I visited a chain of car-parts and electrical trade stores. Its customers wire trailers, vans and small panels, and waste time finding the right notch for each wire. The chain wants an automatic wire stripper for one hand: lay the wire in, squeeze once, and the end is bare, with no wire size to select. The same tool must cut wire and crimp terminals.

What they asked for:

- **Volume:** 200,000 a year.
- **Wire:** 24 to 10 AWG (0.2 to 6 mm²), up to 5.5 mm over the insulation.
- **Strip length:** settable from 8 to 17 mm, marked in sixteenths of an inch. A 12 mm strip must come off in one squeeze.
- **Insulation:** the user must be able to adapt the bite to soft or tough insulation with bare fingers.
- **Force:** the toughest wire takes 150 N to strip. The hand should then give no more than 120 N. A careless full grip of 300 N must do no harm.
- **Terminals:** insulated and bare, 0.5 to 6 mm², and ignition terminals for 7 to 8 mm leads.
- **Size:** at most 230 mm long and 110 mm across the open handles. The head goes into a pouch pocket 60 mm wide and 30 mm deep.
- **Mass:** at most 400 g, packed.
- **Life:** 20,000 strips, mostly on thin wire.
- **Surroundings:** vans and workshops, -10 to 50 °C, and a 1 m drop onto concrete. It is not for live work.
- **Cost:** at most 6 dollars ex works.

The maker is a hand-tool works. Its assemblers don't file, shim or match pieces, and the budget pays for one set of tools per piece, so pieces that serve both sides are welcome.

**Design reasoning**

Positions are x from the centre line and y from the main pivot. I take the hand's force 90 mm below the pivot.

## What one squeeze has to do

The tool must grip the wire, cut the insulation, and only then pull. The load cases are a 150 N pull at the wire, a 300 N grip on shut handles, and 6 mm² copper in the cutter.

## Getting grip, cut and pull in the right order

1. **The levers don't cross.** Squeezing then parts their tops, which is the pull. Crossed levers would shut the head and need a reversing link.

2. **A carrier swings behind each lever.** Each carrier holds a lower block and a hinged upper jaw. A round lobe on the lever works in the jaw's notch, 5.6 mm from the jaw's pivot and 34 mm from the carrier's. So 4.5° between lever and carrier turns the jaw about 28°. The jaw stops wherever the wire stops it, so no size has to be selected.

3. **A latch holds the carriers together until the jaws have bitten.** A sprung 3 mm ball holds a steel tongue down on a pin with a 60° nose. I estimate release at 40 N. The main spring could do this alone, but would need 40 × 43.9 / 24.5 = 72 N more at its posts, throughout the stroke. That adds 20 N at the hand, which breaks the 120 N limit. It also puts 8 × 122 × 6.4 / π = 1,990 MPa of shear into its 1 mm wire.

4. **A knurled screw loads the ball's spring.** One turn moves it 0.7 mm and changes the spring force by 2.8 N. I estimate a latch range of 25 to 50 N, and a first bite of 8 to 15 N.

5. **Each lever swings 11°.** About 3.2° of it shuts the jaws, and the remaining 7.8° parts the head by 2 × 53 × sin 7.8° = 14 mm at the wire. A 17 mm pull would need about 1.4° more per side. The span would still fit, at 102 mm, but the main spring would rise from 50 to 56 N, and its eyes have no life to spare.

## Hard edges on cheap bodies

6. **Carriers are die-cast zinc, 4.5 mm thick.** One shot forms the tongue's channel, the jaw spring's pocket and the block's spigot. Milling these in steel, 400,000 times a year, doesn't suit a 6 dollar tool.

7. **Jaws and blocks are sintered steel at 54 HRC**, because zinc won't hold an edge. They stand 14 mm above the carriers. The left pair has teeth and the right pair has knives.

8. **A spigot takes each block's pull:** 150 / (π/4 × (3.4² − 2²)) = 25 MPa. Two M2 screws resist tipping. With the wire 8.3 mm up, the outer one carries about 150 N, or 73 MPa.

## Handles that also cut and crimp

9. **Levers are 3 mm C45 strip inside PP grips.** Solid zinc handles of the grips' size, about 22 cm³ each, would weigh some 147 g against 55 g. The pair would take the packed tool past 400 g. The eyes are offset by half a thickness, so both levers lie in one plane.

10. **The cutter sits 11 to 23 mm below the pivot.** Copper of 6 mm² at about 200 MPa needs 1,200 N, or 1,200 × 17 / 90 = 227 N at the hand. At 50 mm below the pivot it would need 667 N.

11. **The knife is the end stop.** It stands 0.05 mm proud. Pads below the nests stay 0.2 mm apart until it has bedded in. A full grip on something hard at the knife's top gives 300 × 79 / (3 × 19.1² / 6) = 130 MPa, counting only the width behind the bevel.

12. **The nests lie below the cutter.** A full grip gives about 1,000 N at the oval nest for insulated terminals, and 550 N at the ignition nest.

## Bringing the head home

13. **The main spring hooks over two posts.** It pulls 14 N at rest, 7 N of it wound in as initial tension, and 50 N with the handles shut. Its eyes are 3.7 mm inside. Full-size loops would raise the eyes' bending moment by a third (3.2 against 2.35 mm of arm).

14. **The tongue has a 10° dish round its hole**, so the ball runs downhill over the last 2.4 mm, where the main spring is weakest.

## Setting the strip length

15. **An acetal stop slides in an acetal sleeve on the right lever.** It has 11.9 mm of travel and eight clicks, 1/16 inch apart. Matching ticks are coined in the left lever.

## Making

- **Levers:** blanked and offset; the left one's ticks are coined, and the right one is drilled and tapped for the stop's bracket. Both are hardened (right 52 HRC, left 48) and blackened. Knife, anvil and pads are then ground from the pivot, so nothing needs matching at assembly.
- **Carriers:** cast with draft, then drilled and tapped.
- **Jaws and blocks:** pressed along their height, so each keeps one outline per level. Block holes are cut before hardening. The knives are ground after it.
- **Tongue:** blanked from spring steel, coined, hardened and phosphated.
- **Latch pin:** headed in 16MnCr5 and case-hardened.
- **Rivets, posts and tension screw:** headed in C10C and nickel-plated. Tails set on zinc are hollow, so they roll over without crushing it.
- **Grips, bracket and stop:** moulded. One grip fits both sides.
- **Springs:** coiled. The main spring's order must state its initial tension and eye size.
- **Bought:** four M2×16 screws, one M2.5×4 screw and the ball.

## Assembly

1. Rivet the levers together.
2. Build the right half: carrier, post, jaw spring, jaw, tongue, block.
3. Build the left half without its block, since the tongue must first lie in its channel.
4. Bring the right half up from behind, then the left, lobes in notches, and rivet them.
5. Screw on the left block. Add ball, spring, grease and tension screw.
6. Hook on the main spring. Fit bracket and stop.
7. Press the grips on until their barbs snap into the tangs.

## Check against the brief

| Target | Verdict |
| --- | --- |
| Wire to 5.5 mm | Met: 6.7 mm at the narrowest teeth |
| 24 to 10 AWG, one setting | To be tested; the light first bite may not start tough 10 AWG insulation, and the ball's spring must then be stiffer |
| Bite set by fingers | Fingers can turn the knob; whether its range suits soft and tough insulation is to be tested |
| Strips of 8 to 17 mm | Met: 7 to 19 mm. The clicks start at 8.3 − 1.25 = 7.05 mm, so the stop's face must move in 0.7 mm to give whole sixteenths |
| 12 mm in one squeeze | Met: 14 mm; longer slugs are finished by hand |
| 120 N at the hand | Not shown: (150 × 56 + 58 × 24.5) / 90 = 109 N with the thickest wire, plus about 3 N of latch drag, leaves 8 N for pivot friction and a hand held higher. To be measured; above 120 N, the main spring must be softer |
| 300 N grip | To be tested at the knife's edge and on a wire that won't slip; at the knife, the levers see 130 MPa and the main rivet 107 MPa. The wire would take (300 × 90 − 58 × 24.5) / 56 = 457 N, for which lobes, jaw rivets and block screws must be worked out |
| Cutting and crimping | To be tested |
| Length 230 mm | Met: 204 mm at rest, 207 mm squeezed |
| Span 110 mm | Met: 96 mm |
| Pocket 60 × 30 mm | Met: 49 × 23 mm with the stop folded down, and 25 mm deep with the knob two turns out |
| 400 g packed | Met by calculation: the tool weighs about 300 g, which leaves some 100 g for the pack |
| 20,000 strips | To be tested; I estimate some tens of thousands of ordinary strokes for the spring's eyes, but about 11,000 on 5.5 mm wire; their life on a real mix of wires must be worked out |
| 1 m drop, -10 to 50 °C | To be tested; cold PP and cold zinc are the risks, though steel runs the grips' length; the PP must be an impact grade |
| 6 dollars | Not costed; casting, sintering and shared pieces serve it |
| 200,000 a year | Not shown: the processes suit it, but cycle times and cavities must be worked out, first for 400,000 grips |

Some weak spots stay open, and the chain must be asked about them. The latch needs its grease, and a bore washed dry must be greased again; a leaflet must say so. Each head half hangs on one rivet and can tip about 1 mm; less end play there would cut that. The stop has no click when it is flipped up, and needs a notch for it. The grips give no shock protection: the tang's bare edge runs along their inner sides, under the fingers. So "NOT FOR LIVE WORK" is moulded into both faces of the grip, since either face can end up in front. The letters are sunk 0.4 mm, so that the hand doesn't rub them off. They cost some work on the mould and nothing per piece. If the chain wants more than a warning, the grips must close over that edge.

design.py (build123d, millimetres) builds the pieces and their assembly, and ends with product, the parts list, where each made piece names the folder of its shop programs. Its other words: bodies: what moves as one, the first standing still; joins: how the copies of a body hold; joints: a tree, each at 0 in the pose drawn; after: joints that move first; holds_by: the pair that keeps a setting, or hand, or load; stops: copies that meet at the end of a range; couples: gears, screws, belts and cables; followers: pushed along until they touch; springs: their two ends; order: each copy with the way it comes from, and how far; show: about six seconds of the product at work; comes_out: pulls right out; limbs: a latch, tab or flap that bends as part of its piece; yearly: how many are made in a year; spec: the ratings, loads, sizes and flows of such a product; turn: leaves its place by turning.

FILE: design.py
from itertools import accumulate
from math import acos, asin, atan2, cos, degrees, dist, hypot, radians, sin, sqrt, tan

from build123d import *


# Flat pieces have the main pivot as origin and the levers' back at z = 0.
# Outlines are (x, y, corner radius) of the right half; the left half is their mirror.
LEFT, RIGHT = -1, 1
SWING = 11  # each lever, from rest until the knife meets its anvil
CARRIER_SWING = 4.5  # carrier against lever, until the jaw is shut
JAW_SWING = 28
PIVOT_PLAY, FINE_PLAY, END_PLAY, RIVET_PLAY = 0.15, 0.1, 0.2, 0.1
DRAFT, FINE_DRAFT = 1, 0.8

CARRIER_PIVOT, JAW_PIVOT, LOBE, POST = (8.3, 14.6), (18.3, 52.7), (15.5, 47.9), (7.5, 24.5)

# Levers; handle, cutter and crimp outlines are given with the handles shut
LEVER_T = 3
EYE_R, EYE_FILLET, EMBOSS_R, EMBOSS_BEND, LOBE_R = 7.1, 0.6, 7.7, 0.5, 2.1
POST_HOLE, POST_HOLE_D = (7.1, 24.4), 5.2
# the inner edges stay apart, so that the carriers meet first and the latch gets home
LEVER_HEAD = [(0.3, 0, 0), (0.6, 38.4, 1), (2.6, 39.8, 3), (12.8, 40, 2.5), (13.5, 47.4, 0), (17.3, 47.4, 0), (16.7, 44.8, 0.6), (22.6, 40.6, 3)]
TANG = [(24.4, 12, 10), (23, -2, 20), (23, -45, 100), (22.2, -60, 0.6), (20.5, -60.2, 0.8), (20.4, -64.4, 0.8), (22, -64.6, 0.6),
        (21, -82, 100), (16.7, -118, 40), (18.3, -138, 2), (8.2, -138.3, 2)]  # keyed into the grip by a notch
INNER_EDGE = [(7.6, -128, 20), (8.6, -113, 20), (8, -81, 10), (2.5, -57.4, 0.6)]
PAD_FROM, PAD_TO = -53.6, -57.4  # ground pads keep the knife from sinking into its anvil
PAD_X = {LEFT: 0, RIGHT: 0.2}  # the right one is set back, so that the knife meets first
CUTTER_FROM, CUTTER_TO, CUTTER_BEVEL = -11.3, -22.7, 21  # a knife, whose anvil is the left lever's ground edge
KNIFE_X = -FINE_PLAY / 2  # proud by the pivot's play, so that its whole length touches at once
PAD = {side: [(x, PAD_TO, 0.4), (x, PAD_FROM, 0.4)] for side, x in PAD_X.items()}
CRIMP = {
    LEFT: [*PAD[LEFT], (3, -51.8, 1), (1.1, -49.4, 1.2), (3.1, -47.1, 1), (0.2, -45.1, 0.4), (4.4, -40.4, 2.5), (-0.6, -35.5, 1.4),
           (2.9, -33.3, 0.4), (0.2, -31.9, 0.4), (1.2, -27.3, 12), (0.3, -23.2, 1), (0, -22.4, 1), (0, -11.6, 1), (0.3, -10.7, 1), (0.4, -7, 0)],
    RIGHT: [*PAD[RIGHT], (3.2, -52.4, 4.2), (3.2, -46.4, 4.2), (0.2, -45, 0.4), (0.2, -41.3, 0.5), (-2.8, -40.9, 0.7), (-2.8, -39.4, 0.7), (2.1, -37.8, 3.4),
            (2.1, -33.3, 2.8), (0.1, -32.2, 0.4), (1.4, -27.5, 12), (KNIFE_X, CUTTER_TO, 0), (KNIFE_X, CUTTER_FROM, 0), (0.4, -7, 0)],
}
TICK_FIRST, TICK_PITCH, TICKS, TICK_TOP, TICK_W, TICK_DEPTH = -12.5, 25.4 / 16, 8, 34, 0.4, 0.2
TICK_LENGTHS = (3.2, 2.4, 2.4, 2.4)

# Grip: (x, y) on its widest line and (x, y) on its flat crown, with the handles shut
GRIP_T = 12
GRIP = [(24.8, 12, 24.2, 9.5), (25.9, 10.6, 24.2, 8), (26.1, 7.5, 23.9, 5.5), (26.2, 1, 23.3, 0), (26.3, -10, 22.8, -10),
        (26.5, -25, 22.5, -25), (26, -52, 22, -52), (24.5, -80, 20.3, -80), (22, -103, 17.8, -103), (20.3, -114, 16, -114),
        (20, -121, 15.8, -121), (21.2, -131, 17.4, -131), (22, -137.5, 18.6, -136.5), (21.2, -140.8, 18.4, -138.8),
        (18, -142, 16.8, -139.7), (14, -142, 14, -139.7), (10, -141.5, 11.4, -139.4), (7.3, -140, 10, -138.4), (6.6, -136.5, 9.7, -136),
        (7.1, -129, 10.2, -129), (8.7, -113.5, 11.7, -113.5), (10.2, -91, 13.2, -91), (10.4, -72, 13.4, -72), (9.1, -48.5, 12.1, -48.5),
        (8.1, -36.5, 11.1, -36.5), (7.7, -30, 10.7, -30.5), (9, -25.8, 11.7, -27.3), (12.2, -21.6, 15, -23.2), (13, -16, 16.2, -16.5),
        (13.6, -5.5, 17, -6), (15.3, 1.3, 19, -0.5), (18.5, 6.5, 21.3, 3.8), (22.5, 10.8, 23.3, 7.7)]
GRIP_SHOULDER = [(0, 0), (1.6, 0.03), (3.2, 0.14), (4.3, 0.37), (5.2, 0.67), (GRIP_T / 2, 1)]  # height, share of the way to the crown
SLOT_W, FLOOR_TIGHT, RIB_TIGHT, RIB_DRAFT = 3.05, 0.04, 0.2, 0.6
RIB_W, RIB_PITCH, RIBS, RIB_FIRST, RIB_START, RIB_LEAD = 3.6, 15, 9, -8, 14, 2
TANG_HOLES, TANG_HOLE_D = [(RIB_START, RIB_FIRST - k * RIB_PITCH) for k in (2, 5)], 3.6
CATCH_D, CATCH_H = 3.4, 0.35  # a barb on each wall of the slot snaps into each hole
WARNING, WARNING_AT, WARNING_SIZE, WARNING_DEPTH = "NOT FOR LIVE WORK", (17, -52), 5, 0.4  # sunk into the flat crown of both faces

# Carriers
CARRIER_T, CARRIER_WALL = 4.5, 3.5
CARRIER = [(0.5, 12, 0.6), (0, 49.5, 0), (0.4, 66.5, 0.5), (14, 66.5, 10), (23.8, 55.3, 6), (22, 22, 4), (12.5, 8.3, 3)]
CARRIER_CORE = [(2.2, 53.5, 1), (2.2, 64.7, 1), (14, 64.7, 1), (14, 61, 1), (9, 59.5, 1), (9, 53.5, 1)]
RIVET_RECESSES = [(CARRIER_PIVOT, 7.5), (JAW_PIVOT, 5), (POST, 5)]  # for the set heads
SEAT_DEPTH, SEAT_TIGHT = 2, 0.05  # the knurled shanks of jaw rivet and post are sunk in the carrier
EJECTOR_MARK, EJECTOR_MARK_D, EJECTOR_MARK_DEPTH = (5, 59.4), 4.6, 0.1

# Upper jaws
JAW_T, HEAD_H = 4, 14
JAW_PLATE = [(19.6, 60.6, 0), (24.9, 54.2, 6), (23.7, 49.6, 5), (20.8, 44.2, 0.8), (17.4, 45.8, 0.3), (17.3, 47, 0), (15.5, 47.9, 0), (13.6, 48.4, 0),
             (10.6, 49.7, 0.8)]
THROAT = {LEFT: [(10.6, 57, 3.5), (8.4, 58.7, 0.6), (8.4, 62, 0)], RIGHT: [(10.6, 62, 0)]}
GUSSET, GUSSET_SLOPE = {LEFT: ((10, 58.6), -2), RIGHT: ((10, 60.3), -21)}, 40  # a ramp up to the nose: a point on its foot, and the foot's direction
NOSE_BACK = [(6, 66.6, 1), (14.3, 66.6, 13), (20, 60, 0.8), (19, 59.1, 0.6)]
UPPER_TOOTH, UPPER_TEETH_SLOPE = (3.1, 60.8), -12
TOOTH_PITCH, TOOTH_DEPTH, TOOTH_FACE, TOOTH_R, TEETH = 1.3, 0.7, 0.3, 0.05, 4
UPPER_EDGE, UPPER_HEEL, UPPER_ROOT = (3.4, 61), (3.6, 62.3), (4.5, 62)  # both knives meet the slug with a steep face, so the pull draws them in
NOTCH_R, NOTCH_NEAR, NOTCH_FAR = 2.2, 5.3, 5.65  # the lobe's room, from the jaw's pivot
PEG_D, PEG_H, PEG_ARM, PEG_LEAD = 2.2, 2.5, 4.5, 0.6  # its point wedges the spring back as the jaw goes on
POCKET_W, POCKET_DEPTH = 2.9, 2.7

# Blocks: the left one carries the lower teeth and the right one the lower knife, over the whole depth of the mouth
BLOCK_X = 0.15
BLOCK = {LEFT: [(BLOCK_X, 40.9, 0.6), (10.1, 40.9, 1.2), (10.1, 52.3, 2)],
         RIGHT: [(BLOCK_X, 40.9, 0.6), (10.1, 40.9, 1.2), (10.1, 49.9, 1), (5.7, 52.3, 2)]}
SPIGOT, TONGUE_PEG = (2.9, 49.5), (7.3, 44.3)
BLOCK_SCREWS = {LEFT: [SPIGOT, (7.3, 48.2)], RIGHT: [SPIGOT, TONGUE_PEG]}
BLOCK_SCREW_D, BLOCK_SCREW_L, SCREW_HOLE_D, COUNTERBORE_D, COUNTERBORE_H = 2, 16, 2.2, 4.2, 2
SPIGOT_D, SPIGOT_H, SPIGOT_SEAT, SPIGOT_PLAY = 3.5, 1.2, 1.5, 0.1  # round the inner screw: it locates the block and takes the pull
LOWER_TOOTH, LOWER_TEETH_SLOPE = (0.9, 52.8), 7
LOWER_EDGE, LOWER_HEEL, LOWER_ROOT = (1.25, 53), (BLOCK_X, 51.3), (1.4, 52.3)

# Latch: the ball, in a bore packed with grease, holds the greased tongue down on a pin in the left carrier. To let go, the tongue must
# rock up the pin's nose and lift the ball out: 40 N, which three turns of the knob set from 25 to 50 N. It slides back against
# 5 N; the main spring gives it 11 N at the dish's rim and 8 N at home, where the ball runs downhill and helps.
DETENT = (3.1, 43.8)
TONGUE_T, TONGUE_W, TONGUE_GAP = 1.2, 5.1, 0.2  # an arc about the main pivot
TONGUE_END = 114.5  # degrees to the centre of its round end, which stays between ball and pin even if a thick cable holds the jaws open
TONGUE_PEG_D, TONGUE_EYE_R = 4, 3.6  # it hangs on the boss of a block screw
CHANNEL_SLOPE, CHANNEL = 3, {LEFT: (1, 0.3), RIGHT: (0.4, 0)}  # play and inward shift: room for the carriers' swing on any wire
BALL_D, DETENT_HOLE_D, BORE_D = 3, 1.6, 3.3
DISH_D, DISH_SLOPE = 4.9, 10  # coined round the hole
NOSE_D, NOSE_H, NOSE_FLANK = 1.3, 0.55, 60
PIN_HEAD_D, PIN_HEAD_H, PIN_D, PIN_L = 4, 0.5, 3.4, 2
KNOB_D, KNOB_H, KNOB_GAP, KNURLS, KNURL_DEPTH = 6.6, 4, 0.7, 30, 0.2
TENSION_D, TENSION_PITCH, TENSION_L, TENSION_TAP = 4, 0.7, 4.5, 6
RELIEF_D, RELIEF_H = 4.2, 0.8  # for the screw's unthreaded neck

# Rivets: diameter and length of the head, shoulder, tail and set head, and the tail's bore
MAIN_RIVET = (10.5, 2, 6, LEVER_T + END_PLAY, 5, LEVER_T, 7.5, 1.6, 0)
CARRIER_RIVET = (7.4, 1.5, 5, LEVER_T + END_PLAY, 4, CARRIER_WALL, 6, 0.8, 2.6)  # hollow tails roll over without crushing the zinc
SMALL_TAIL = (2.4, CARRIER_WALL - SEAT_DEPTH, 3.6, 0.5, 1.5)
JAW_RIVET = (4.6, 1, 3.2, SEAT_DEPTH + JAW_T + END_PLAY, *SMALL_TAIL)
SPRING_POST = (3.5, 1, 3.2, SEAT_DEPTH + 7.5, *SMALL_TAIL)
GROOVE_D, GROOVE_W = 2.8, 1.1  # under the post's head
SPRING_Z = SPRING_POST[3] - SEAT_DEPTH - GROOVE_W / 2

# Length stop
BRACKET = [(0.5, 28.2, 0.6), (18, 28.2, 1), (18, 41, 1), (11, 41, 0.3), (10.6, 40.1, 0.3), (0.5, 40.1, 0.6)]
BRACKET_T, BRACKET_SEAT, BRACKET_SCREW, BRACKET_SCREW_D, BRACKET_SCREW_L = 2.5, 1.2, (14, 31.8), 2.5, 4
BRACKET_HOLE_D, BRACKET_SEAT_D, DIMPLE_D, DIMPLE_DEPTH = 2.8, 5.4, 3.2, 0.3
BRACKET_PEG, BRACKET_PEG_D, BRACKET_PEG_H = (15.4, 38.2), 2, 2  # under the dimple
SLEEVE_X, SLEEVE_Y, SLEEVE_H, SLEEVE_D = (0.5, 10.4), (32, 40.1), 8.6, 3.8
LEAF_L, LEAF_W, LEAF_Z, LEAF_SLOT = 8.8, 1.7, 2.2, 1  # a leaf under the stem holds the setting
CLICK_X, CLICK_DEPTH, CLICK_FLANK, CLICK_PRELOAD = 1.3, 0.35, 50, 0.2  # its ridge presses into a notch for each tick
STEM_Y, STEM_Z, STEM_D, STEM_TIP = 35.4, 8.3, 3.6, -12.4
BARB_D, BARB_L, SPLIT_W, SPLIT_L = 4.5, 1, 1, 6  # the barbs are kept short for the full travel
PADDLE = [(10.4, 33.4, 0), (12.4, 33.4, 0), (12.4, 56, 0.4), (8.3, 55.6, 0.2), (8.3, 51.3, 0.4), (10.4, 50.2, 0.4)]
PADDLE_Z, PADDLE_RAKE = (5.55, 13.5), 1.3  # its top falls toward the front
STOP_TRAVEL = SLEEVE_X[0] - STEM_TIP - BARB_L  # strips 7 to 19 mm

TONGUE_R = hypot(*DETENT)
TONGUE_Z, TONGUE_HEEL = -TONGUE_GAP - TONGUE_T, TONGUE_PEG[0] + TONGUE_EYE_R  # it rocks on its heel, and lies level when it is lifted
TONGUE_TILT = degrees(asin(NOSE_H / (TONGUE_HEEL + DETENT[0] + PIN_HEAD_D / 2)))
DISH_DEPTH = (DISH_D - DETENT_HOLE_D) / 2 * tan(radians(DISH_SLOPE))
PIN_Z = TONGUE_Z - NOSE_H - PIN_HEAD_H
KNOB_Z = HEAD_H + KNOB_GAP


def rocked(angle):
    return Pos(TONGUE_HEEL, 0, TONGUE_Z) * Rot(0, -angle, 0) * Pos(-TONGUE_HEEL, 0, 0)


*BALL_AT, BALL_Z = (rocked(TONGUE_TILT) * Pos(-DETENT[0], DETENT[1], TONGUE_T - DISH_DEPTH + sqrt(BALL_D**2 - DETENT_HOLE_D**2) / 2)).position
BALL_LIFT = BALL_D / 2 - TONGUE_GAP - BALL_Z

# Springs: wire, outside diameter, active coils, free length, fitted length
MAIN_WIRE, MAIN_COIL_D, MAIN_COILS = 1, 7.4, 8
INITIAL_TENSION = 7  # N, wound in; with it the spring pulls 14 N at rest and 50 N with the handles shut
HOOK_PLAY = 0.2  # each eye drops over its post's head, and is drawn into the groove
HOOK_D = SPRING_POST[0] + HOOK_PLAY + MAIN_WIRE  # mean diameter; the spring's lengths run to the middle of the eyes' wire
MAIN_SPRING = (MAIN_WIRE, MAIN_COIL_D, MAIN_COILS, MAIN_COILS * MAIN_WIRE + 2 * HOOK_D, 2 * POST[0] + GROOVE_D + MAIN_WIRE)
JAW_SPRING = (0.25, 2.4, 7, 7.2, 6)
DETENT_WIRE, DETENT_COIL_D = 0.5, 3
BALL_SEAT_Z = BALL_Z + sqrt(BALL_D**2 - (DETENT_COIL_D - 2 * DETENT_WIRE) ** 2) / 2
DETENT_SPRING = (DETENT_WIRE, DETENT_COIL_D, 10, 11.6, KNOB_Z - TENSION_L - BALL_SEAT_Z)


def on(side, point):
    return (side * point[0], *point[1:])


def step(point, length, angle):
    return point[0] + length * cos(radians(angle)), point[1] + length * sin(radians(angle))


def opened(points):
    """Corners given with the handles shut, turned to rest."""
    return [(*step(step((0, 0), x, SWING), y, 90 + SWING), *r) for x, y, *r in points]


def outline(corners, side=RIGHT):
    with BuildSketch() as sketch:
        with BuildLine():
            FilletPolyline([on(side, c[:2]) for c in corners], radius=[c[2] for c in corners], close=True)
        make_face()
    face = sketch.face()
    return face if face.normal_at().Z > 0 else -face


def drafted(face, z0, z1, angle=DRAFT):
    """A prism that has this outline at z0 and narrows toward z1."""
    with BuildPart() as part:
        extrude(Pos(0, 0, z0) * face, abs(z1 - z0), dir=(0, 0, z1 - z0))
        draft(part.faces().filter_by(lambda f: abs(f.normal_at().Z) < 0.01), Plane((0, 0, z0), z_dir=(0, 0, z1 - z0)), angle)
    return part.part


def disc(centre, d):
    return Pos(centre) * Face(Wire.make_circle(d / 2))


def teeth(first, slope, rise):
    """Tips and roots of a row of teeth, from the middle of the head outward. Their steep faces meet the wire's pull."""
    tips = [step(first, k * TOOTH_PITCH, slope) for k in range(TEETH)]
    return [(*p, TOOTH_R) for tip in tips for p in (tip, step(step(tip, TOOTH_FACE, slope), rise * TOOTH_DEPTH, 90 + slope))][:-1]


PEG = step(JAW_PIVOT, PEG_ARM, 90)
POCKET_WAY = 180 + JAW_SWING / 2
NOTCH_WAY = degrees(atan2(LOBE[1] - JAW_PIVOT[1], LOBE[0] - JAW_PIVOT[0]) - (NOTCH_R - LOBE_R) / NOTCH_FAR)  # the spring holds the tail on the lobe
SPRING_SEATS = [step(PEG, PEG_D / 2 + length, POCKET_WAY) for length in (0, JAW_SPRING[4])]


def lever_outline(side, eye=EYE_R, stock=0):
    # pads, knife and anvil are blanked with stock to grind
    crimp = [(x - stock * (y <= PAD_FROM or CUTTER_TO <= y <= CUTTER_FROM), y, r) for x, y, r in CRIMP[side]]
    with BuildSketch() as sketch:
        add(outline(LEVER_HEAD + opened(TANG + INNER_EDGE + crimp), side))
        Circle(eye)
        fillet([v for v in sketch.vertices() if abs(hypot(v.X, v.Y) - eye) < 0.01 and abs(v.Y) > 1], EYE_FILLET)
        with Locations(on(side, LOBE)):
            Circle(LOBE_R)
    return sketch.sketch


def lever_holes(side):
    """Punched holes: the main rivet is fast in the left lever, and the right one turns on its shoulder."""
    main = MAIN_RIVET[2] + FINE_PLAY if side == RIGHT else MAIN_RIVET[4] + RIVET_PLAY
    return [((0, 0), main), (on(side, CARRIER_PIVOT), CARRIER_RIVET[2] + PIVOT_PLAY), (on(side, POST_HOLE), POST_HOLE_D),
            *[(on(side, at), TANG_HOLE_D) for at in opened(TANG_HOLES)]]


def ticks():
    """Middle and length of each tick of the strip-length scale."""
    lengths = [TICK_LENGTHS[k % len(TICK_LENGTHS)] for k in range(TICKS)]
    return [((TICK_FIRST + k * TICK_PITCH, TICK_TOP - length / 2), length) for k, length in enumerate(lengths)]


def embossed_sheet(side, reach=150):
    """The eyes are offset by half a thickness, the right one up and the left one down, so the levers lie in one plane."""
    rise, outer = LEVER_T / 2, EMBOSS_BEND + LEVER_T
    slope = acos(1 - rise / (EMBOSS_BEND + outer))
    first, second = outer * tan(slope / 2), EMBOSS_BEND * tan(slope / 2)
    foot = EMBOSS_R + (EMBOSS_BEND + outer) * sin(slope)
    section = [(0, rise, 0), (EMBOSS_R + second, rise, 0.9 * EMBOSS_BEND), (foot - first, 0, outer), (reach, 0, 0),
               (reach, LEVER_T, 0), (foot - second, LEVER_T, 0.9 * EMBOSS_BEND), (EMBOSS_R + first, LEVER_T + rise, outer), (0, LEVER_T + rise, 0)]
    return turned([(r, z if side == RIGHT else LEVER_T - z, radius) for r, z, radius in section])


def lever(side):
    with BuildPart() as part:
        add(embossed_sheet(side))
        extrude(lever_outline(side), 2 * LEVER_T, both=True, mode=Mode.INTERSECT)
        for at, d in lever_holes(side):
            with Locations(at):
                Hole(d / 2)
    return part.part


def make_left_lever():
    with BuildPart() as part:
        add(lever(LEFT))
        with BuildSketch(Plane.XY.offset(LEVER_T)):
            for at, length in ticks():
                with Locations(at):
                    Rectangle(TICK_W, length)
        extrude(amount=-TICK_DEPTH, mode=Mode.SUBTRACT)
    return part.part


def make_right_lever():
    width = LEVER_T / 2 / tan(radians(CUTTER_BEVEL))
    with BuildPart() as part:
        add(lever(RIGHT))
        with BuildSketch(Plane(*opened([(KNIFE_X, CUTTER_FROM), (1, 0), (0, -1)]))):  # the knife
            Polygon((0, LEVER_T / 2), (width, LEVER_T), (-1, LEVER_T), (-1, 0), (width, 0), align=None)
        extrude(amount=CUTTER_FROM - CUTTER_TO, mode=Mode.SUBTRACT)
        with Locations(BRACKET_SCREW):
            Hole(BRACKET_SCREW_D / 2)
        with Locations(BRACKET_PEG):
            Hole(BRACKET_PEG_D / 2)
    return part.part


def grip_half():
    rows = GRIP[::-1]
    run = [0, *accumulate(dist(a[:2], b[:2]) for a, b in zip(rows, rows[1:] + rows[:1]))]
    with BuildPart() as part:
        for z, share in GRIP_SHOULDER:
            points = [Vector(x + (u - x) * share, y + (v - y) * share) for x, y, u, v in rows]
            with BuildSketch(Plane.XY.offset(z)):
                make_face(Edge.make_spline(points, periodic=True, parameters=run))
        loft()
    return part.part


def catch(at):
    """Two barbs that face each other: a ramp toward the slot's mouth, and a square back against the hole's rim."""
    r = CATCH_D / 2
    with BuildPart() as part:
        with BuildSketch(Plane.XZ.offset(-at[1])):
            with Locations((at[0], LEVER_T / 2)):
                Polygon((-r, 0.3), (r / 3, -CATCH_H), (r, -CATCH_H), (r, 0.5), (-r, 0.5), align=None)
            mirror(about=Plane.XZ)
        extrude(amount=r, both=True)
        with Locations(at):
            Cylinder(r, 2 * LEVER_T, mode=Mode.INTERSECT)
    return part.part

def grip_slot():
    """The tang's room: drafted toward its open side, with ribs that press on the steel."""
    floor, mouth = TANG[0][0], -10
    with BuildPart() as part:
        with BuildSketch(Plane.XZ):
            flare = (floor - mouth) * tan(radians(FINE_DRAFT))
            Polygon((mouth, -SLOT_W / 2 - flare), (floor + 1, -SLOT_W / 2), (floor + 1, SLOT_W / 2), (mouth, SLOT_W / 2 + flare), align=None)
        extrude(amount=150, both=True)
        with BuildSketch():
            add(outline([(mouth, 16, 0), (floor + 1, 16, 0), *TANG[:-1], (*TANG[-1][:2], 0), (mouth, TANG[-1][1] - 0.5, 0)]))
            offset(amount=-FLOOR_TIGHT, kind=Kind.INTERSECTION)
        extrude(amount=LEVER_T, both=True, mode=Mode.INTERSECT)
        with BuildSketch(*[Plane.XZ.offset(k * RIB_PITCH - RIB_FIRST) for k in range(RIBS)]):
            crest = (LEVER_T - RIB_TIGHT) / 2
            end = step((RIB_START, crest), floor + 2 - RIB_START, -RIB_DRAFT)
            Polygon((RIB_START - RIB_LEAD, crest + 0.5), (RIB_START, crest), end, (end[0], crest + 0.5), align=None)
            mirror(about=Plane.XZ)
        extrude(amount=RIB_W / 2, both=True, mode=Mode.SUBTRACT)
        add([catch(at) for at in TANG_HOLES], mode=Mode.SUBTRACT)
    return part.part


def make_grip():
    with BuildPart() as part:
        add(grip_half())
        mirror(about=Plane.XY)
        add(grip_slot(), mode=Mode.SUBTRACT)
        for s in SIDES:  # it reads down the handle, whichever face is in front
            with BuildSketch(Plane((*WARNING_AT, s * GRIP_T / 2), x_dir=(0, -1, 0), z_dir=(0, 0, s))):
                Text(WARNING, WARNING_SIZE)
            extrude(amount=-WARNING_DEPTH, mode=Mode.SUBTRACT)
    return part.part


def tongue_outline(play=0, inward=0):
    """The tongue, or with play its channel."""
    with BuildSketch() as sketch:
        with BuildLine() as middle:
            start = degrees(atan2(TONGUE_PEG[1], TONGUE_PEG[0]))
            CenterArc((0, 0), TONGUE_R - inward, start, TONGUE_END - start)
        SlotArc(middle.edge(), TONGUE_W + 2 * play)
        with Locations(TONGUE_PEG):
            Circle(TONGUE_EYE_R + play + inward)
        fillet(sketch.vertices().filter_by_position(Axis.X, 0, TONGUE_PEG[0]), 1 + play)
    face = sketch.face()
    return face if face.normal_at().Z > 0 else -face


def carrier(side):
    with BuildPart() as part:
        add(drafted(outline(CARRIER, side), 0, -CARRIER_T))
        for core in [outline(CARRIER_CORE, side), *(disc(on(side, at), d) for at, d in RIVET_RECESSES)]:
            add(drafted(core, -CARRIER_T, -CARRIER_WALL, 5 * DRAFT), mode=Mode.SUBTRACT)
        with BuildSketch():  # the jaw spring's pocket, whose end stops the open jaw
            length = JAW_SPRING[4] + PEG_D + 0.02
            with Locations(Location(on(side, step(SPRING_SEATS[1], -length / 2, POCKET_WAY)), side * POCKET_WAY)):
                RectangleRounded(length, POCKET_W, 0.4)
        extrude(amount=-POCKET_DEPTH, mode=Mode.SUBTRACT)
        extrude(rocked(CHANNEL_SLOPE) * tongue_outline(*CHANNEL[side]), CARRIER_T, dir=(0, 0, 1), mode=Mode.SUBTRACT)
        extrude(disc(on(side, EJECTOR_MARK), EJECTOR_MARK_D), -EJECTOR_MARK_DEPTH, mode=Mode.SUBTRACT)
        add(drafted(disc(on(side, SPIGOT), SPIGOT_D - SPIGOT_PLAY), 0, SPIGOT_H))
        if side == RIGHT:
            extrude(disc(TONGUE_PEG, TONGUE_PEG_D), -CARRIER_WALL)
        else:
            with Locations(on(side, DETENT)):
                CounterBoreHole((PIN_D - SEAT_TIGHT) / 2, (PIN_HEAD_D + RIVET_PLAY) / 2, -PIN_Z)
        with Locations(on(side, CARRIER_PIVOT)):
            Hole((CARRIER_RIVET[4] + RIVET_PLAY) / 2)
        for at, rivet in ((JAW_PIVOT, JAW_RIVET), (POST, SPRING_POST)):
            with Locations(on(side, at)):
                CounterBoreHole((rivet[4] + RIVET_PLAY) / 2, (rivet[2] - SEAT_TIGHT) / 2, SEAT_DEPTH)
        with Locations(*[on(side, at) for at in BLOCK_SCREWS[side]]):
            Hole(BLOCK_SCREW_D / 2)
    return part.part


def make_left_carrier():
    return carrier(LEFT)


def make_right_carrier():
    return carrier(RIGHT)


def jaw(side, bite):
    """A plate with the lobe's notch, a tall nose whose underside is the bite, and the spring's peg behind."""
    with BuildPart() as part:
        with BuildSketch():
            add(outline(JAW_PLATE + THROAT[side], side))
            with Locations(Location(on(side, step(JAW_PIVOT, (NOTCH_NEAR + NOTCH_FAR) / 2, NOTCH_WAY)), side * NOTCH_WAY)):
                SlotCenterToCenter(NOTCH_FAR - NOTCH_NEAR, 2 * NOTCH_R, mode=Mode.SUBTRACT)
            with Locations(on(side, JAW_PIVOT)):
                Circle((JAW_RIVET[2] + FINE_PLAY) / 2, mode=Mode.SUBTRACT)
        extrude(amount=HEAD_H)
        foot, way = GUSSET[side]
        with BuildSketch(Plane((*on(side, foot), JAW_T), x_dir=(*on(side, step((0, 0), 1, way + 90)), 0), z_dir=(*step((0, 0), 1, side * way), 0))):
            Polygon((-30, 0), (0, 0), step((0, 0), 30, GUSSET_SLOPE), (-30, 30), align=None)
        extrude(amount=30, both=True, mode=Mode.SUBTRACT)
        extrude(outline(NOSE_BACK + bite, side), HEAD_H)
        with BuildSketch(), Locations(on(side, PEG)):
            Circle(PEG_D / 2)
        extrude(amount=-PEG_H)
        chamfer(part.edges().sort_by(Axis.Z)[0], PEG_LEAD)
    return part.part


def make_gripping_jaw():
    return jaw(LEFT, [(7.6, 60.3, 0.1), *teeth(UPPER_TOOTH, UPPER_TEETH_SLOPE, 1)[::-1], (3, 61.9, 0.5)])


def make_cutting_jaw():
    return jaw(RIGHT, [(15.7, 59.1, 5), (*UPPER_ROOT, 0.4), (*UPPER_EDGE, 0), (*UPPER_HEEL, 0)])


def block(side, bite):
    with BuildPart() as part:
        extrude(outline(BLOCK[side] + bite, side), HEAD_H)
        with Locations(*[(*on(side, at), HEAD_H) for at in BLOCK_SCREWS[side]]):
            CounterBoreHole(SCREW_HOLE_D / 2, COUNTERBORE_D / 2, COUNTERBORE_H)
        extrude(disc(on(side, SPIGOT), SPIGOT_D), SPIGOT_SEAT, mode=Mode.SUBTRACT)
    return part.part


def make_left_block():
    with BuildPart() as part:
        add(block(LEFT, [(5.2, 52.3, 0.2), *teeth(LOWER_TOOTH, LOWER_TEETH_SLOPE, -1)[::-1], (BLOCK_X, 52.1, 0.2)]))
        with Locations((*on(LEFT, DETENT), HEAD_H)):
            CounterBoreHole(BORE_D / 2, TENSION_D / 2, TENSION_TAP)
            Hole(RELIEF_D / 2, RELIEF_H)
    return part.part


def make_right_block():
    return block(RIGHT, [(*LOWER_ROOT, 0.2), (*LOWER_EDGE, 0), (*LOWER_HEEL, 0)])


def make_latch_tongue():
    with BuildPart() as part:
        extrude(tongue_outline(), TONGUE_T)
        with Locations((*on(LEFT, DETENT), TONGUE_T)):
            CounterSinkHole(DETENT_HOLE_D / 2, DISH_D / 2, counter_sink_angle=180 - 2 * DISH_SLOPE)
        with Locations(TONGUE_PEG):
            Hole((TONGUE_PEG_D + PIVOT_PLAY) / 2)
    return part.part


def turned(corners):
    with BuildPart() as part:
        with BuildSketch(Plane.XZ):
            add(outline(corners))
        revolve(axis=Axis.Z)
    return part.part


def set_tail(d, length, head_d, head_h, bore):
    """A rivet's tail below its shoulder at z = 0, as set."""
    end = -length - head_h
    hollow = [(bore / 2, end, head_h / 2), (bore / 2, -length, 0), (0, bore / 6 - length, 0)] if bore else [(0, end, 0)]
    return [(d / 2, 0, 0), (d / 2, -length, 0), (head_d / 2, -length, 0), (head_d / 2, end, head_h / 2), *hollow]


def rivet_top(head_d, head_h, d, length):
    return [(0, length + head_h, 0), (head_d / 2, length + head_h, head_h / 4), (head_d / 2, length, 0), (d / 2, length, 0), (d / 2, 0, 0)]


def grooved(top):
    """A rivet's top with a groove under its head."""
    r, z, _ = top[3]
    return [*top[:3], (GROOVE_D / 2, z, 0), (GROOVE_D / 2, z - GROOVE_W, 0), (r, z - GROOVE_W, 0), *top[4:]]


def latch_pin_section():
    top, tip = PIN_HEAD_H + NOSE_H, NOSE_D / 2 - NOSE_H / tan(radians(NOSE_FLANK))
    return [(0, top, 0), (tip, top, 0.1), (NOSE_D / 2, PIN_HEAD_H, 0), (PIN_HEAD_D / 2, PIN_HEAD_H, 0.1), (PIN_HEAD_D / 2, 0, 0),
            (PIN_D / 2, 0, 0), (PIN_D / 2, -PIN_L, 0.3), (0, -PIN_L, 0)]


def make_latch_pin():
    return turned(latch_pin_section())


def make_main_rivet():
    return turned(rivet_top(*MAIN_RIVET[:4]) + set_tail(*MAIN_RIVET[4:]))


def make_carrier_rivet():
    return turned(rivet_top(*CARRIER_RIVET[:4]) + set_tail(*CARRIER_RIVET[4:]))


def make_jaw_rivet():
    return turned(rivet_top(*JAW_RIVET[:4]) + set_tail(*JAW_RIVET[4:]))


def make_spring_post():
    return turned(grooved(rivet_top(*SPRING_POST[:4])) + set_tail(*SPRING_POST[4:]))


def make_tension_screw():
    r, knob = TENSION_D / 2, KNOB_D / 2
    with BuildPart() as part:
        add(turned([(0, KNOB_H, 0), (knob, KNOB_H, 0.4), (knob, 0, 0.2), (r, 0, 0), (r, 0.4 - TENSION_L, 0), (r - 0.4, -TENSION_L, 0), (0, -TENSION_L, 0)]))
        with BuildSketch(), PolarLocations(knob, KNURLS):
            RegularPolygon(KNURL_DEPTH, 4)
        extrude(amount=KNOB_H, mode=Mode.SUBTRACT)
    return part.part


def ridge(x, crest):
    """The section of the leaf's ridge, and of each notch that it clicks into."""
    height = CLICK_DEPTH + CLICK_PRELOAD + 0.15
    half = height / tan(radians(CLICK_FLANK))
    return outline([(x - half, crest - height, 0), (x + half, crest - height, 0), (x, crest, 0)])


def sleeve_bore(past=0):
    """The stem's bore, with a lead-in at its mouth and the ridge on the leaf's tip."""
    (x0, x1), r, axis = SLEEVE_X, SLEEVE_D / 2, STEM_Z - LEVER_T
    mouth = r + (x1 - x0) * tan(radians(FINE_DRAFT))
    with BuildPart() as part:
        with BuildSketch(Plane.XY.offset(axis)), Locations((0, STEM_Y)):
            Polygon((x0 - past, 0), (x1 + past, 0), (x1 + past, mouth + 0.2), (x1 - 0.1, mouth + 0.2), (x1 - 0.6, mouth), (CLICK_X, r), (x0 - past, r), align=None)
        revolve(axis=Axis((0, STEM_Y, axis), (1, 0, 0)))
        with BuildSketch(Plane.XZ.offset(-STEM_Y)):
            add(ridge(CLICK_X, axis - STEM_D / 2 + CLICK_DEPTH + CLICK_PRELOAD))
        extrude(amount=r, both=True, mode=Mode.SUBTRACT)
    return part.part


def leaf_room():
    """A pocket and two slots free the leaf from below."""
    x0, x1, half = SLEEVE_X[0] - 0.5, SLEEVE_X[0] + LEAF_L, LEAF_W / 2 + LEAF_SLOT
    with BuildPart() as part:
        add(drafted(outline([(x0, STEM_Y - half, 0), (x1, STEM_Y - half, 0.4), (x1, STEM_Y + half, 0.4), (x0, STEM_Y + half, 0)]), 0, STEM_Z - LEVER_T))
        with BuildSketch(Plane.YZ.offset(x0)), Locations((STEM_Y, LEAF_Z)):
            Rectangle(LEAF_W, STEM_Z, align=(Align.CENTER, Align.MIN))
        extrude(amount=x1, mode=Mode.SUBTRACT)
    return part.part


def make_stop_bracket():
    (x0, x1), (y0, y1) = SLEEVE_X, SLEEVE_Y
    lean = SLEEVE_H * tan(radians(DRAFT))
    with BuildPart() as part:
        add(drafted(outline(BRACKET), 0, BRACKET_T))
        with BuildSketch(Plane.YZ.offset(x0)):
            add(outline([(y0, 0, 0), (y1, 0, 0), (y1 - lean, SLEEVE_H, 0.8), (y0 + lean, SLEEVE_H, 2.8)]))
        extrude(amount=x1 - x0)
        add([sleeve_bore(), leaf_room()], mode=Mode.SUBTRACT)
        with Locations((*BRACKET_SCREW, BRACKET_T)):
            CounterBoreHole(BRACKET_HOLE_D / 2, BRACKET_SEAT_D / 2, BRACKET_T - BRACKET_SEAT)
        add(drafted(disc(BRACKET_PEG, DIMPLE_D), BRACKET_T, BRACKET_T - DIMPLE_DEPTH, 10 * DRAFT), mode=Mode.SUBTRACT)
        with BuildSketch(), Locations(BRACKET_PEG):
            Circle((BRACKET_PEG_D - RIVET_PLAY) / 2)
        extrude(amount=-BRACKET_PEG_H)
    return part.part


def make_length_stop():
    """Built about its stem, which lies along x."""
    root, end = PADDLE[0][1] - STEM_Y, PADDLE[2][1] - STEM_Y + 0.1
    low, high = (z - STEM_Z for z in PADDLE_Z)
    with BuildPart() as part:
        for z in (low, high):
            add(drafted(Pos(0, -STEM_Y) * outline(PADDLE), 0, z, FINE_DRAFT))
        with BuildSketch(Plane.YZ):  # the root is rounded so that the paddle can be flipped up
            add(outline([(root, high, 0.5), (root, root, 1.9), (0.5, root, 0), (2, low, 0), (end, low, 0), (end, 1, 0), (end - PADDLE_RAKE, high, 0)]))
        extrude(amount=PADDLE[1][0], mode=Mode.INTERSECT)
        with BuildSketch(Plane.YZ.offset(STEM_TIP)):
            SlotOverall(BARB_D, STEM_D)
        extrude(amount=BARB_L)
        chamfer(part.faces().sort_by(Axis.X)[0].edges(), 0.5, 0.8, reference=part.faces().sort_by(Axis.X)[0])
        with BuildSketch(Plane.YZ.offset(STEM_TIP + BARB_L)):
            Circle(STEM_D / 2)
        extrude(amount=SLEEVE_X[1] + 1 - STEM_TIP - BARB_L)
        with BuildSketch(), Locations((STEM_TIP, 0)):
            SlotOverall(2 * SPLIT_L, SPLIT_W)
        extrude(amount=BARB_D, both=True, mode=Mode.SUBTRACT)
        with BuildSketch(Plane.XZ):
            add([ridge(CLICK_X - k * TICK_PITCH, CLICK_DEPTH - STEM_D / 2) for k in range(TICKS)])
        extrude(amount=STEM_D, both=True, mode=Mode.SUBTRACT)
    return part.part


def coil(wire, outer, coils, free, fitted):
    with BuildPart() as part:
        with BuildSketch():
            Circle(outer / 2)
            Circle(outer / 2 - wire, mode=Mode.SUBTRACT)
        extrude(amount=fitted)
    return part.part


def make_main_spring():
    wire, outer, coils, free, fitted = MAIN_SPRING
    body = fitted - 2 * HOOK_D + wire
    with BuildPart() as part:
        with Locations((0, 0, (fitted - body) / 2)):
            add(coil(wire, outer, coils, free, body))
        with Locations(*[Plane.XZ.shift_origin((0, 0, z)) for z in (HOOK_D / 2, fitted - HOOK_D / 2)]):
            Torus(HOOK_D / 2, wire / 2)
        with Locations(*[Plane.YZ.shift_origin((0, 0, z)) for z in (HOOK_D, fitted - HOOK_D)]):
            Cylinder(0.45 * wire, (outer - wire) / 2, align=(Align.CENTER, Align.CENTER, Align.MIN))
        Box(2 * outer, 2 * outer, fitted, align=(Align.CENTER, Align.CENTER, Align.MIN), mode=Mode.INTERSECT)
    return part.part


def make_jaw_spring():
    return coil(*JAW_SPRING)


def make_detent_spring():
    return coil(*DETENT_SPRING)


def pan_screw(d, length, head_d, head_h):
    """ISO 7045, cross recess."""
    with BuildPart() as part:
        add(turned([(0, head_h, 0), (0.3 * head_d, head_h, 1), (head_d / 2, 0.45 * head_h, 0.3), (head_d / 2, 0, 0), (d / 2, 0, 0),
                    (d / 2, 0.12 * d - length, 0), (0.38 * d, -length, 0), (0, -length, 0)]))
        for plane in (Plane.XZ, Plane.YZ):
            with BuildSketch(plane):
                Polygon((-0.3 * head_d, head_h), (-0.1 * head_d, 0.35 * head_h), (0.1 * head_d, 0.35 * head_h), (0.3 * head_d, head_h), align=None)
            extrude(amount=0.07 * head_d, both=True, mode=Mode.SUBTRACT)
    return part.part


def make_block_screw():
    return pan_screw(BLOCK_SCREW_D, BLOCK_SCREW_L, 4, 1.6)


def make_bracket_screw():
    return pan_screw(BRACKET_SCREW_D, BRACKET_SCREW_L, 5, 2.1)


def make_detent_ball():
    with BuildPart() as part:
        Sphere(BALL_D / 2)
    return part.part


def place(point=(0, 0), z=0, side=RIGHT):
    return [*on(side, point), CARRIER_T + z]


SIDES = (RIGHT, LEFT)
HOOK = (MAIN_SPRING[4] / 2, POST[1])
JAW_SPRING_Z = JAW_SPRING[1] / 2 - POCKET_DEPTH

if __name__ == "__main__":
    flat = Location(place())
    grip, carrier_rivet, jaw_rivet, post = make_grip(), make_carrier_rivet(), make_jaw_rivet(), make_spring_post()
    jaw_spring, block_screw = make_jaw_spring(), make_block_screw()
    assembly = Compound(children=[
        flat * make_right_lever(),  # Right lever-1
        flat * make_left_lever(),  # Left lever-1
        *[Pos(place(z=LEVER_T / 2)) * Rot(0, 0, s * SWING) * Rot(0, 90 - 90 * s, 0) * grip for s in SIDES],  # Grip
        Pos(place(z=LEVER_T / 2)) * make_main_rivet(),  # Main rivet-1
        flat * make_right_carrier(),  # Right carrier-1
        flat * make_left_carrier(),  # Left carrier-1
        *[Pos(place(CARRIER_PIVOT, 0, s)) * carrier_rivet for s in SIDES],  # Carrier rivet
        flat * make_cutting_jaw(),  # Cutting jaw-1
        flat * make_gripping_jaw(),  # Gripping jaw-1
        *[Pos(place(JAW_PIVOT, -SEAT_DEPTH, s)) * jaw_rivet for s in SIDES],  # Jaw rivet
        *[Plane(place(SPRING_SEATS[0], JAW_SPRING_Z, s), z_dir=(*on(s, step((0, 0), 1, POCKET_WAY)), 0)).location * jaw_spring for s in SIDES],  # Jaw spring
        flat * make_right_block(),  # Right block-1
        flat * make_left_block(),  # Left block-1
        *[Pos(place(p, HEAD_H - COUNTERBORE_H, s)) * Rot(0, 0, 25) * block_screw for s in SIDES for p in BLOCK_SCREWS[s]],  # Block screw
        flat * rocked(TONGUE_TILT) * make_latch_tongue(),  # Latch tongue-1
        Pos(place(DETENT, PIN_Z, LEFT)) * make_latch_pin(),  # Latch pin-1
        Pos(place(BALL_AT, BALL_Z)) * make_detent_ball(),  # Detent ball-1
        Pos(place(BALL_AT, BALL_SEAT_Z)) * make_detent_spring(),  # Detent spring-1
        Pos(place(DETENT, KNOB_Z, LEFT)) * make_tension_screw(),  # Tension screw-1
        *[Pos(place(POST, -SEAT_DEPTH, s)) * post for s in SIDES],  # Spring post
        Plane(place(HOOK, SPRING_Z, LEFT), x_dir=(0, 1, 0), z_dir=(1, 0, 0)).location * make_main_spring(),  # Main spring-1
        Pos(place(z=LEVER_T)) * make_stop_bracket(),  # Stop bracket-1
        Pos(place(BRACKET_SCREW, LEVER_T + BRACKET_SEAT)) * Rot(0, 0, 25) * make_bracket_screw(),  # Bracket screw-1
        Pos(place((0, STEM_Y), STEM_Z)) * make_length_stop(),  # Length stop-1
    ])


def made(name, material, finish, **more):
    return {name: {"folder": name.lower().replace(" ", "_"), "material": material, "finish": finish, **more}}


def from_front(*copies):
    return {"put": list(copies), "from": UP, "travel": 30}


UP, DOWN = [0, 0, 1], [0, 0, -1]
PRONG_ROOT = STEM_TIP + SPLIT_L - SPLIT_W / 2
HANDS = ((1, "Right"), (2, "Left"))
RIVET_STEEL, RED, BLASTED = "cold-heading steel C10C", "#b8262a plastic", "#9c948b"
product = {
    "name": "Self-adjusting wire stripper",
    "yearly": 200000,
    "pieces": {
        **made("Right lever", "steel C45", "blackened steel"),
        **made("Left lever", "steel C45", "blackened steel"),
        **made("Grip", "PP", RED),
        **made("Main rivet", RIVET_STEEL, "nickel", set=True),
        **made("Carrier rivet", RIVET_STEEL, "nickel", set=True),
        **made("Jaw rivet", RIVET_STEEL, "nickel", set=True),
        **made("Spring post", RIVET_STEEL, "nickel", set=True),
        **made("Right carrier", "zinc", "zinc"),
        **made("Left carrier", "zinc", "zinc"),
        **made("Cutting jaw", "sintered steel", f"{BLASTED} steel"),
        **made("Gripping jaw", "sintered steel", f"{BLASTED} steel"),
        **made("Right block", "sintered steel", f"{BLASTED} steel"),
        **made("Left block", "sintered steel", f"{BLASTED} steel"),
        **made("Latch tongue", "spring steel", "steel"),
        **made("Latch pin", "case-hardening steel 16MnCr5", "steel"),
        **made("Tension screw", RIVET_STEEL, "nickel",
               threads=[{"male": True, "d": TENSION_D, "pitch": TENSION_PITCH, "from": [0, 0, -TENSION_PITCH], "to": [0, 0, -TENSION_L]}]),
        **made("Main spring", "spring steel", "blackened steel"),
        **made("Jaw spring", "spring steel", "steel"),
        **made("Detent spring", "spring steel", "steel"),
        **made("Stop bracket", "acetal (POM)", RED),
        **made("Length stop", "acetal (POM)", RED),
        "Block screw": {"bought": f"ISO7045 M{BLOCK_SCREW_D}x{BLOCK_SCREW_L}", "finish": "nickel"},  # with thread lock
        "Bracket screw": {"bought": f"ISO7045 M{BRACKET_SCREW_D}x{BRACKET_SCREW_L}", "finish": "nickel"},  # with thread lock
        "Detent ball": {"bought": f"BALL {BALL_D}"},
    },
    "bodies": {
        "right lever": ["Right lever-1", "Grip-1", "Stop bracket-1", "Bracket screw-1"],
        "left lever": ["Left lever-1", "Grip-2", "Main rivet-1"],
        "right carrier": ["Right carrier-1", "Carrier rivet-1", "Jaw rivet-1", "Spring post-1", "Jaw spring-1", "Right block-1",
                          "Block screw-1", "Block screw-2", "Main spring-1"],
        "left carrier": ["Left carrier-1", "Carrier rivet-2", "Jaw rivet-2", "Spring post-2", "Jaw spring-2", "Left block-1", "Latch pin-1",
                         "Block screw-3", "Block screw-4", "Detent spring-1"],
        "tongue": ["Latch tongue-1"],
        "cutting jaw": ["Cutting jaw-1"],
        "gripping jaw": ["Gripping jaw-1"],
        "ball": ["Detent ball-1"],
        "tension screw": ["Tension screw-1"],
        "length stop": ["Length stop-1"],
    },
    "joins": [
        ["Main rivet-1", "Left lever-1", "stake"],
        *[[f"{rivet}-{k}", f"{hand} carrier-1", "stake"] for k, hand in HANDS for rivet in ("Carrier rivet", "Jaw rivet", "Spring post")],
        *[[f"{rivet}-{k}", f"{hand} carrier-1", "press"] for k, hand in HANDS for rivet in ("Jaw rivet", "Spring post")],
        ["Latch pin-1", "Left carrier-1", "press"],
        *[[f"Grip-{k}", f"{hand} lever-1", how] for k, hand in HANDS for how in ("press", "snap")],
    ],
    "joints": [
        {"name": "squeeze", "type": "hinge", "on": "right lever", "moves": "left lever", "at": place(), "axis": UP, "range": [0, 2 * SWING]},
        {"name": "left carrier", "type": "hinge", "on": "left lever", "moves": "left carrier", "at": place(CARRIER_PIVOT, 0, LEFT), "axis": DOWN, "range": [0, CARRIER_SWING]},
        {"name": "right carrier", "type": "hinge", "on": "right lever", "moves": "right carrier", "at": place(CARRIER_PIVOT), "axis": UP, "range": [0, CARRIER_SWING]},
        {"name": "grip", "type": "hinge", "on": "left carrier", "moves": "gripping jaw", "at": place(JAW_PIVOT, 0, LEFT), "axis": DOWN, "range": [0, JAW_SWING]},
        {"name": "cut", "type": "hinge", "on": "right carrier", "moves": "cutting jaw", "at": place(JAW_PIVOT), "axis": UP, "range": [0, JAW_SWING]},
        {"name": "latch", "type": "hinge", "on": "right carrier", "moves": "tongue", "at": place((TONGUE_HEEL, TONGUE_PEG[1]), TONGUE_Z), "axis": [0, 1, 0],
         "range": [0, TONGUE_TILT]},
        {"name": "detent", "type": "slide", "on": "left carrier", "moves": "ball", "at": place(BALL_AT, BALL_Z), "axis": UP, "range": [0, BALL_LIFT]},
        {"name": "tension", "type": "screw", "on": "left carrier", "moves": "tension screw", "at": place(DETENT, KNOB_Z, LEFT), "axis": DOWN,
         "pitch": TENSION_PITCH, "holds_by": ["Detent spring-1", "Tension screw-1"],
         "range": [-360 * (TENSION_L - KNOB_GAP) / TENSION_PITCH, 360 * KNOB_GAP / TENSION_PITCH], "comes_out": True},
        {"name": "length", "type": "turn-slide", "on": "right lever", "moves": "length stop", "at": place((0, STEM_Y), STEM_Z), "axis": [1, 0, 0],
         "range": {"slide": [0, STOP_TRAVEL], "turn": [0, 90]},  # it flips on past upright until its heel meets what lies below
         "after": {"length.slide": 2 * TICK_PITCH}, "holds_by": ["leaf", "Length stop-1"]},
    ],
    "couples": [  # each lobe works in its notch like a single gear tooth, whose ratio wanders from 6 to 6.4
        {"follows": "grip", "drive": "left carrier", "ratio": JAW_SWING / CARRIER_SWING, "between": ["Gripping jaw-1", "Left lever-1"]},
        {"follows": "cut", "drive": "right carrier", "ratio": JAW_SWING / CARRIER_SWING, "between": ["Cutting jaw-1", "Right lever-1"]},
    ],
    "limbs": [{"name": "leaf", "of": "Stop bracket-1", "at": place((SLEEVE_X[0] + LEAF_L - 0.4, STEM_Y), LEVER_T + LEAF_Z + 0.6), "axis": [0, -1, 0], "range": [0, 4.5],
               "box": [[0, STEM_Y - LEAF_W / 2 - 0.2, LEAF_Z - 0.2], [SLEEVE_X[0] + LEAF_L - 0.4, STEM_Y + LEAF_W / 2 + 0.2, STEM_Z - LEVER_T]]},
              *[{"name": name, "of": "Length stop-1", "at": place((PRONG_ROOT, STEM_Y + s * (STEM_D + SPLIT_W) / 4), STEM_Z), "axis": [0, 0, s], "range": [0, 5],
                 "box": [[STEM_TIP - 1, min(0, s * BARB_D), -STEM_D], [PRONG_ROOT, max(0, s * BARB_D), STEM_D]]} for name, s in (("upper prong", 1), ("lower prong", -1))]],
    "followers": [  # main spring and latch keep the carriers together until the jaws are shut; a wire stops each jaw sooner
        {"joint": "left carrier", "between": ["Left carrier-1", "Right carrier-1"], "toward": 1},
        {"joint": "right carrier", "between": ["Right carrier-1", "Left carrier-1"], "toward": 1},
        {"joint": "latch", "between": ["Latch tongue-1", "Latch pin-1"], "toward": -1},
        {"joint": "detent", "between": ["Detent ball-1", "Latch tongue-1"], "toward": -1},
        {"joint": "leaf", "between": ["leaf", "Length stop-1", "upper prong", "lower prong"], "toward": -1},
    ],
    "stops": [
        {"joint": "squeeze", "at": 0, "between": ["Left carrier-1", "Right carrier-1"]},
        {"joint": "squeeze", "at": 2 * SWING, "between": ["Left lever-1", "Right lever-1"]},
        *[{"joint": joint, "at": at, "between": [f"{jaw}-1", f"{other}-1"]} for joint, jaw, hand, lower in
          (("cut", "Cutting jaw", "Right", "Right block"), ("grip", "Gripping jaw", "Left", "Left block")) for at, other in ((0, f"{hand} carrier"), (JAW_SWING, lower))],
        {"joint": "length.slide", "at": 0, "between": ["Length stop-1", "Stop bracket-1"]},
        {"joint": "length.slide", "at": STOP_TRAVEL, "between": ["upper prong", "Stop bracket-1"]},
    ],
    "springs": [
        {"copy": "Main spring-1", "from": ["left carrier", place(HOOK, SPRING_Z, LEFT)], "to": ["right carrier", place(HOOK, SPRING_Z)]},
        {"copy": "Jaw spring-1", "from": ["cutting jaw", place(SPRING_SEATS[0], JAW_SPRING_Z)], "to": ["right carrier", place(SPRING_SEATS[1], JAW_SPRING_Z)]},
        {"copy": "Jaw spring-2", "from": ["gripping jaw", place(SPRING_SEATS[0], JAW_SPRING_Z, LEFT)], "to": ["left carrier", place(SPRING_SEATS[1], JAW_SPRING_Z, LEFT)]},
        {"copy": "Detent spring-1", "from": ["ball", place(BALL_AT, BALL_SEAT_Z)], "to": ["tension screw", place(BALL_AT, KNOB_Z - TENSION_L)]},
    ],
    "order": [
        from_front("Left lever-1"), from_front("Right lever-1"), from_front("Main rivet-1"),
        {"group": "right half", "steps": [from_front(c) for c in ("Right carrier-1", "Spring post-1", "Jaw spring-1", "Cutting jaw-1", "Jaw rivet-1",
                                                                  "Latch tongue-1", "Right block-1", "Block screw-1", "Block screw-2")]},
        {"put": ["@right half"], "from": DOWN, "travel": 30},
        {"group": "left half", "steps": [from_front(c) for c in ("Left carrier-1", "Latch pin-1", "Spring post-2", "Jaw spring-2", "Gripping jaw-1", "Jaw rivet-2")]},
        {"put": ["@left half"], "from": DOWN, "travel": 30},
        from_front("Carrier rivet-1", "Carrier rivet-2"),
        from_front("Left block-1"), from_front("Block screw-3", "Block screw-4"),
        from_front("Detent ball-1"), from_front("Detent spring-1"), from_front("Tension screw-1"),
        from_front("Main spring-1"), from_front("Stop bracket-1"), from_front("Bracket screw-1"),
        {"put": ["Length stop-1"], "from": [1, 0, 0], "travel": 40},
        *[{"put": [f"Grip-{k}"], "from": [*on(s, step((0, 0), 1, SWING)), 0], "travel": 30} for k, s in enumerate(SIDES, 1)],
    ],
    "spec": {"size": [96.5, 205, None], "grams": 354,
             "use": "handheld tool", "celsius": [-10, 50], "drop_mm": 1000,
             "work": [{"drive": "squeeze", "by": "hand", "out": "cut", "travel": JAW_SWING, "newtons": 950}],  # N mm: a bite of 55 N under the full pull
             "loads": [{"joint": "squeeze", "newtons": 300},  # a full grip, then the pull that strips 10 AWG wire
                       {"on": "Right block-1", "newtons": 150, "way": [-1, 0, 0], "at": place(LOWER_EDGE, STEM_Z)},
                       {"on": "Left block-1", "newtons": 150, "way": [1, 0, 0], "at": place(LOWER_TOOTH, STEM_Z, LEFT)}]},
    "show": [
        {"move": {"length.slide": 4 * TICK_PITCH}, "seconds": 0.8},
        {"move": {"tension": 180}, "seconds": 0.6},
        {"move": {"squeeze": 7}, "seconds": 1.4},
        {"move": {"squeeze": 2 * SWING}, "seconds": 1.2},
        {"move": {"squeeze": 0}, "seconds": 1.5},
        {"move": {"length.slide": 0, "tension": 0}, "seconds": 0.6},
    ],
}
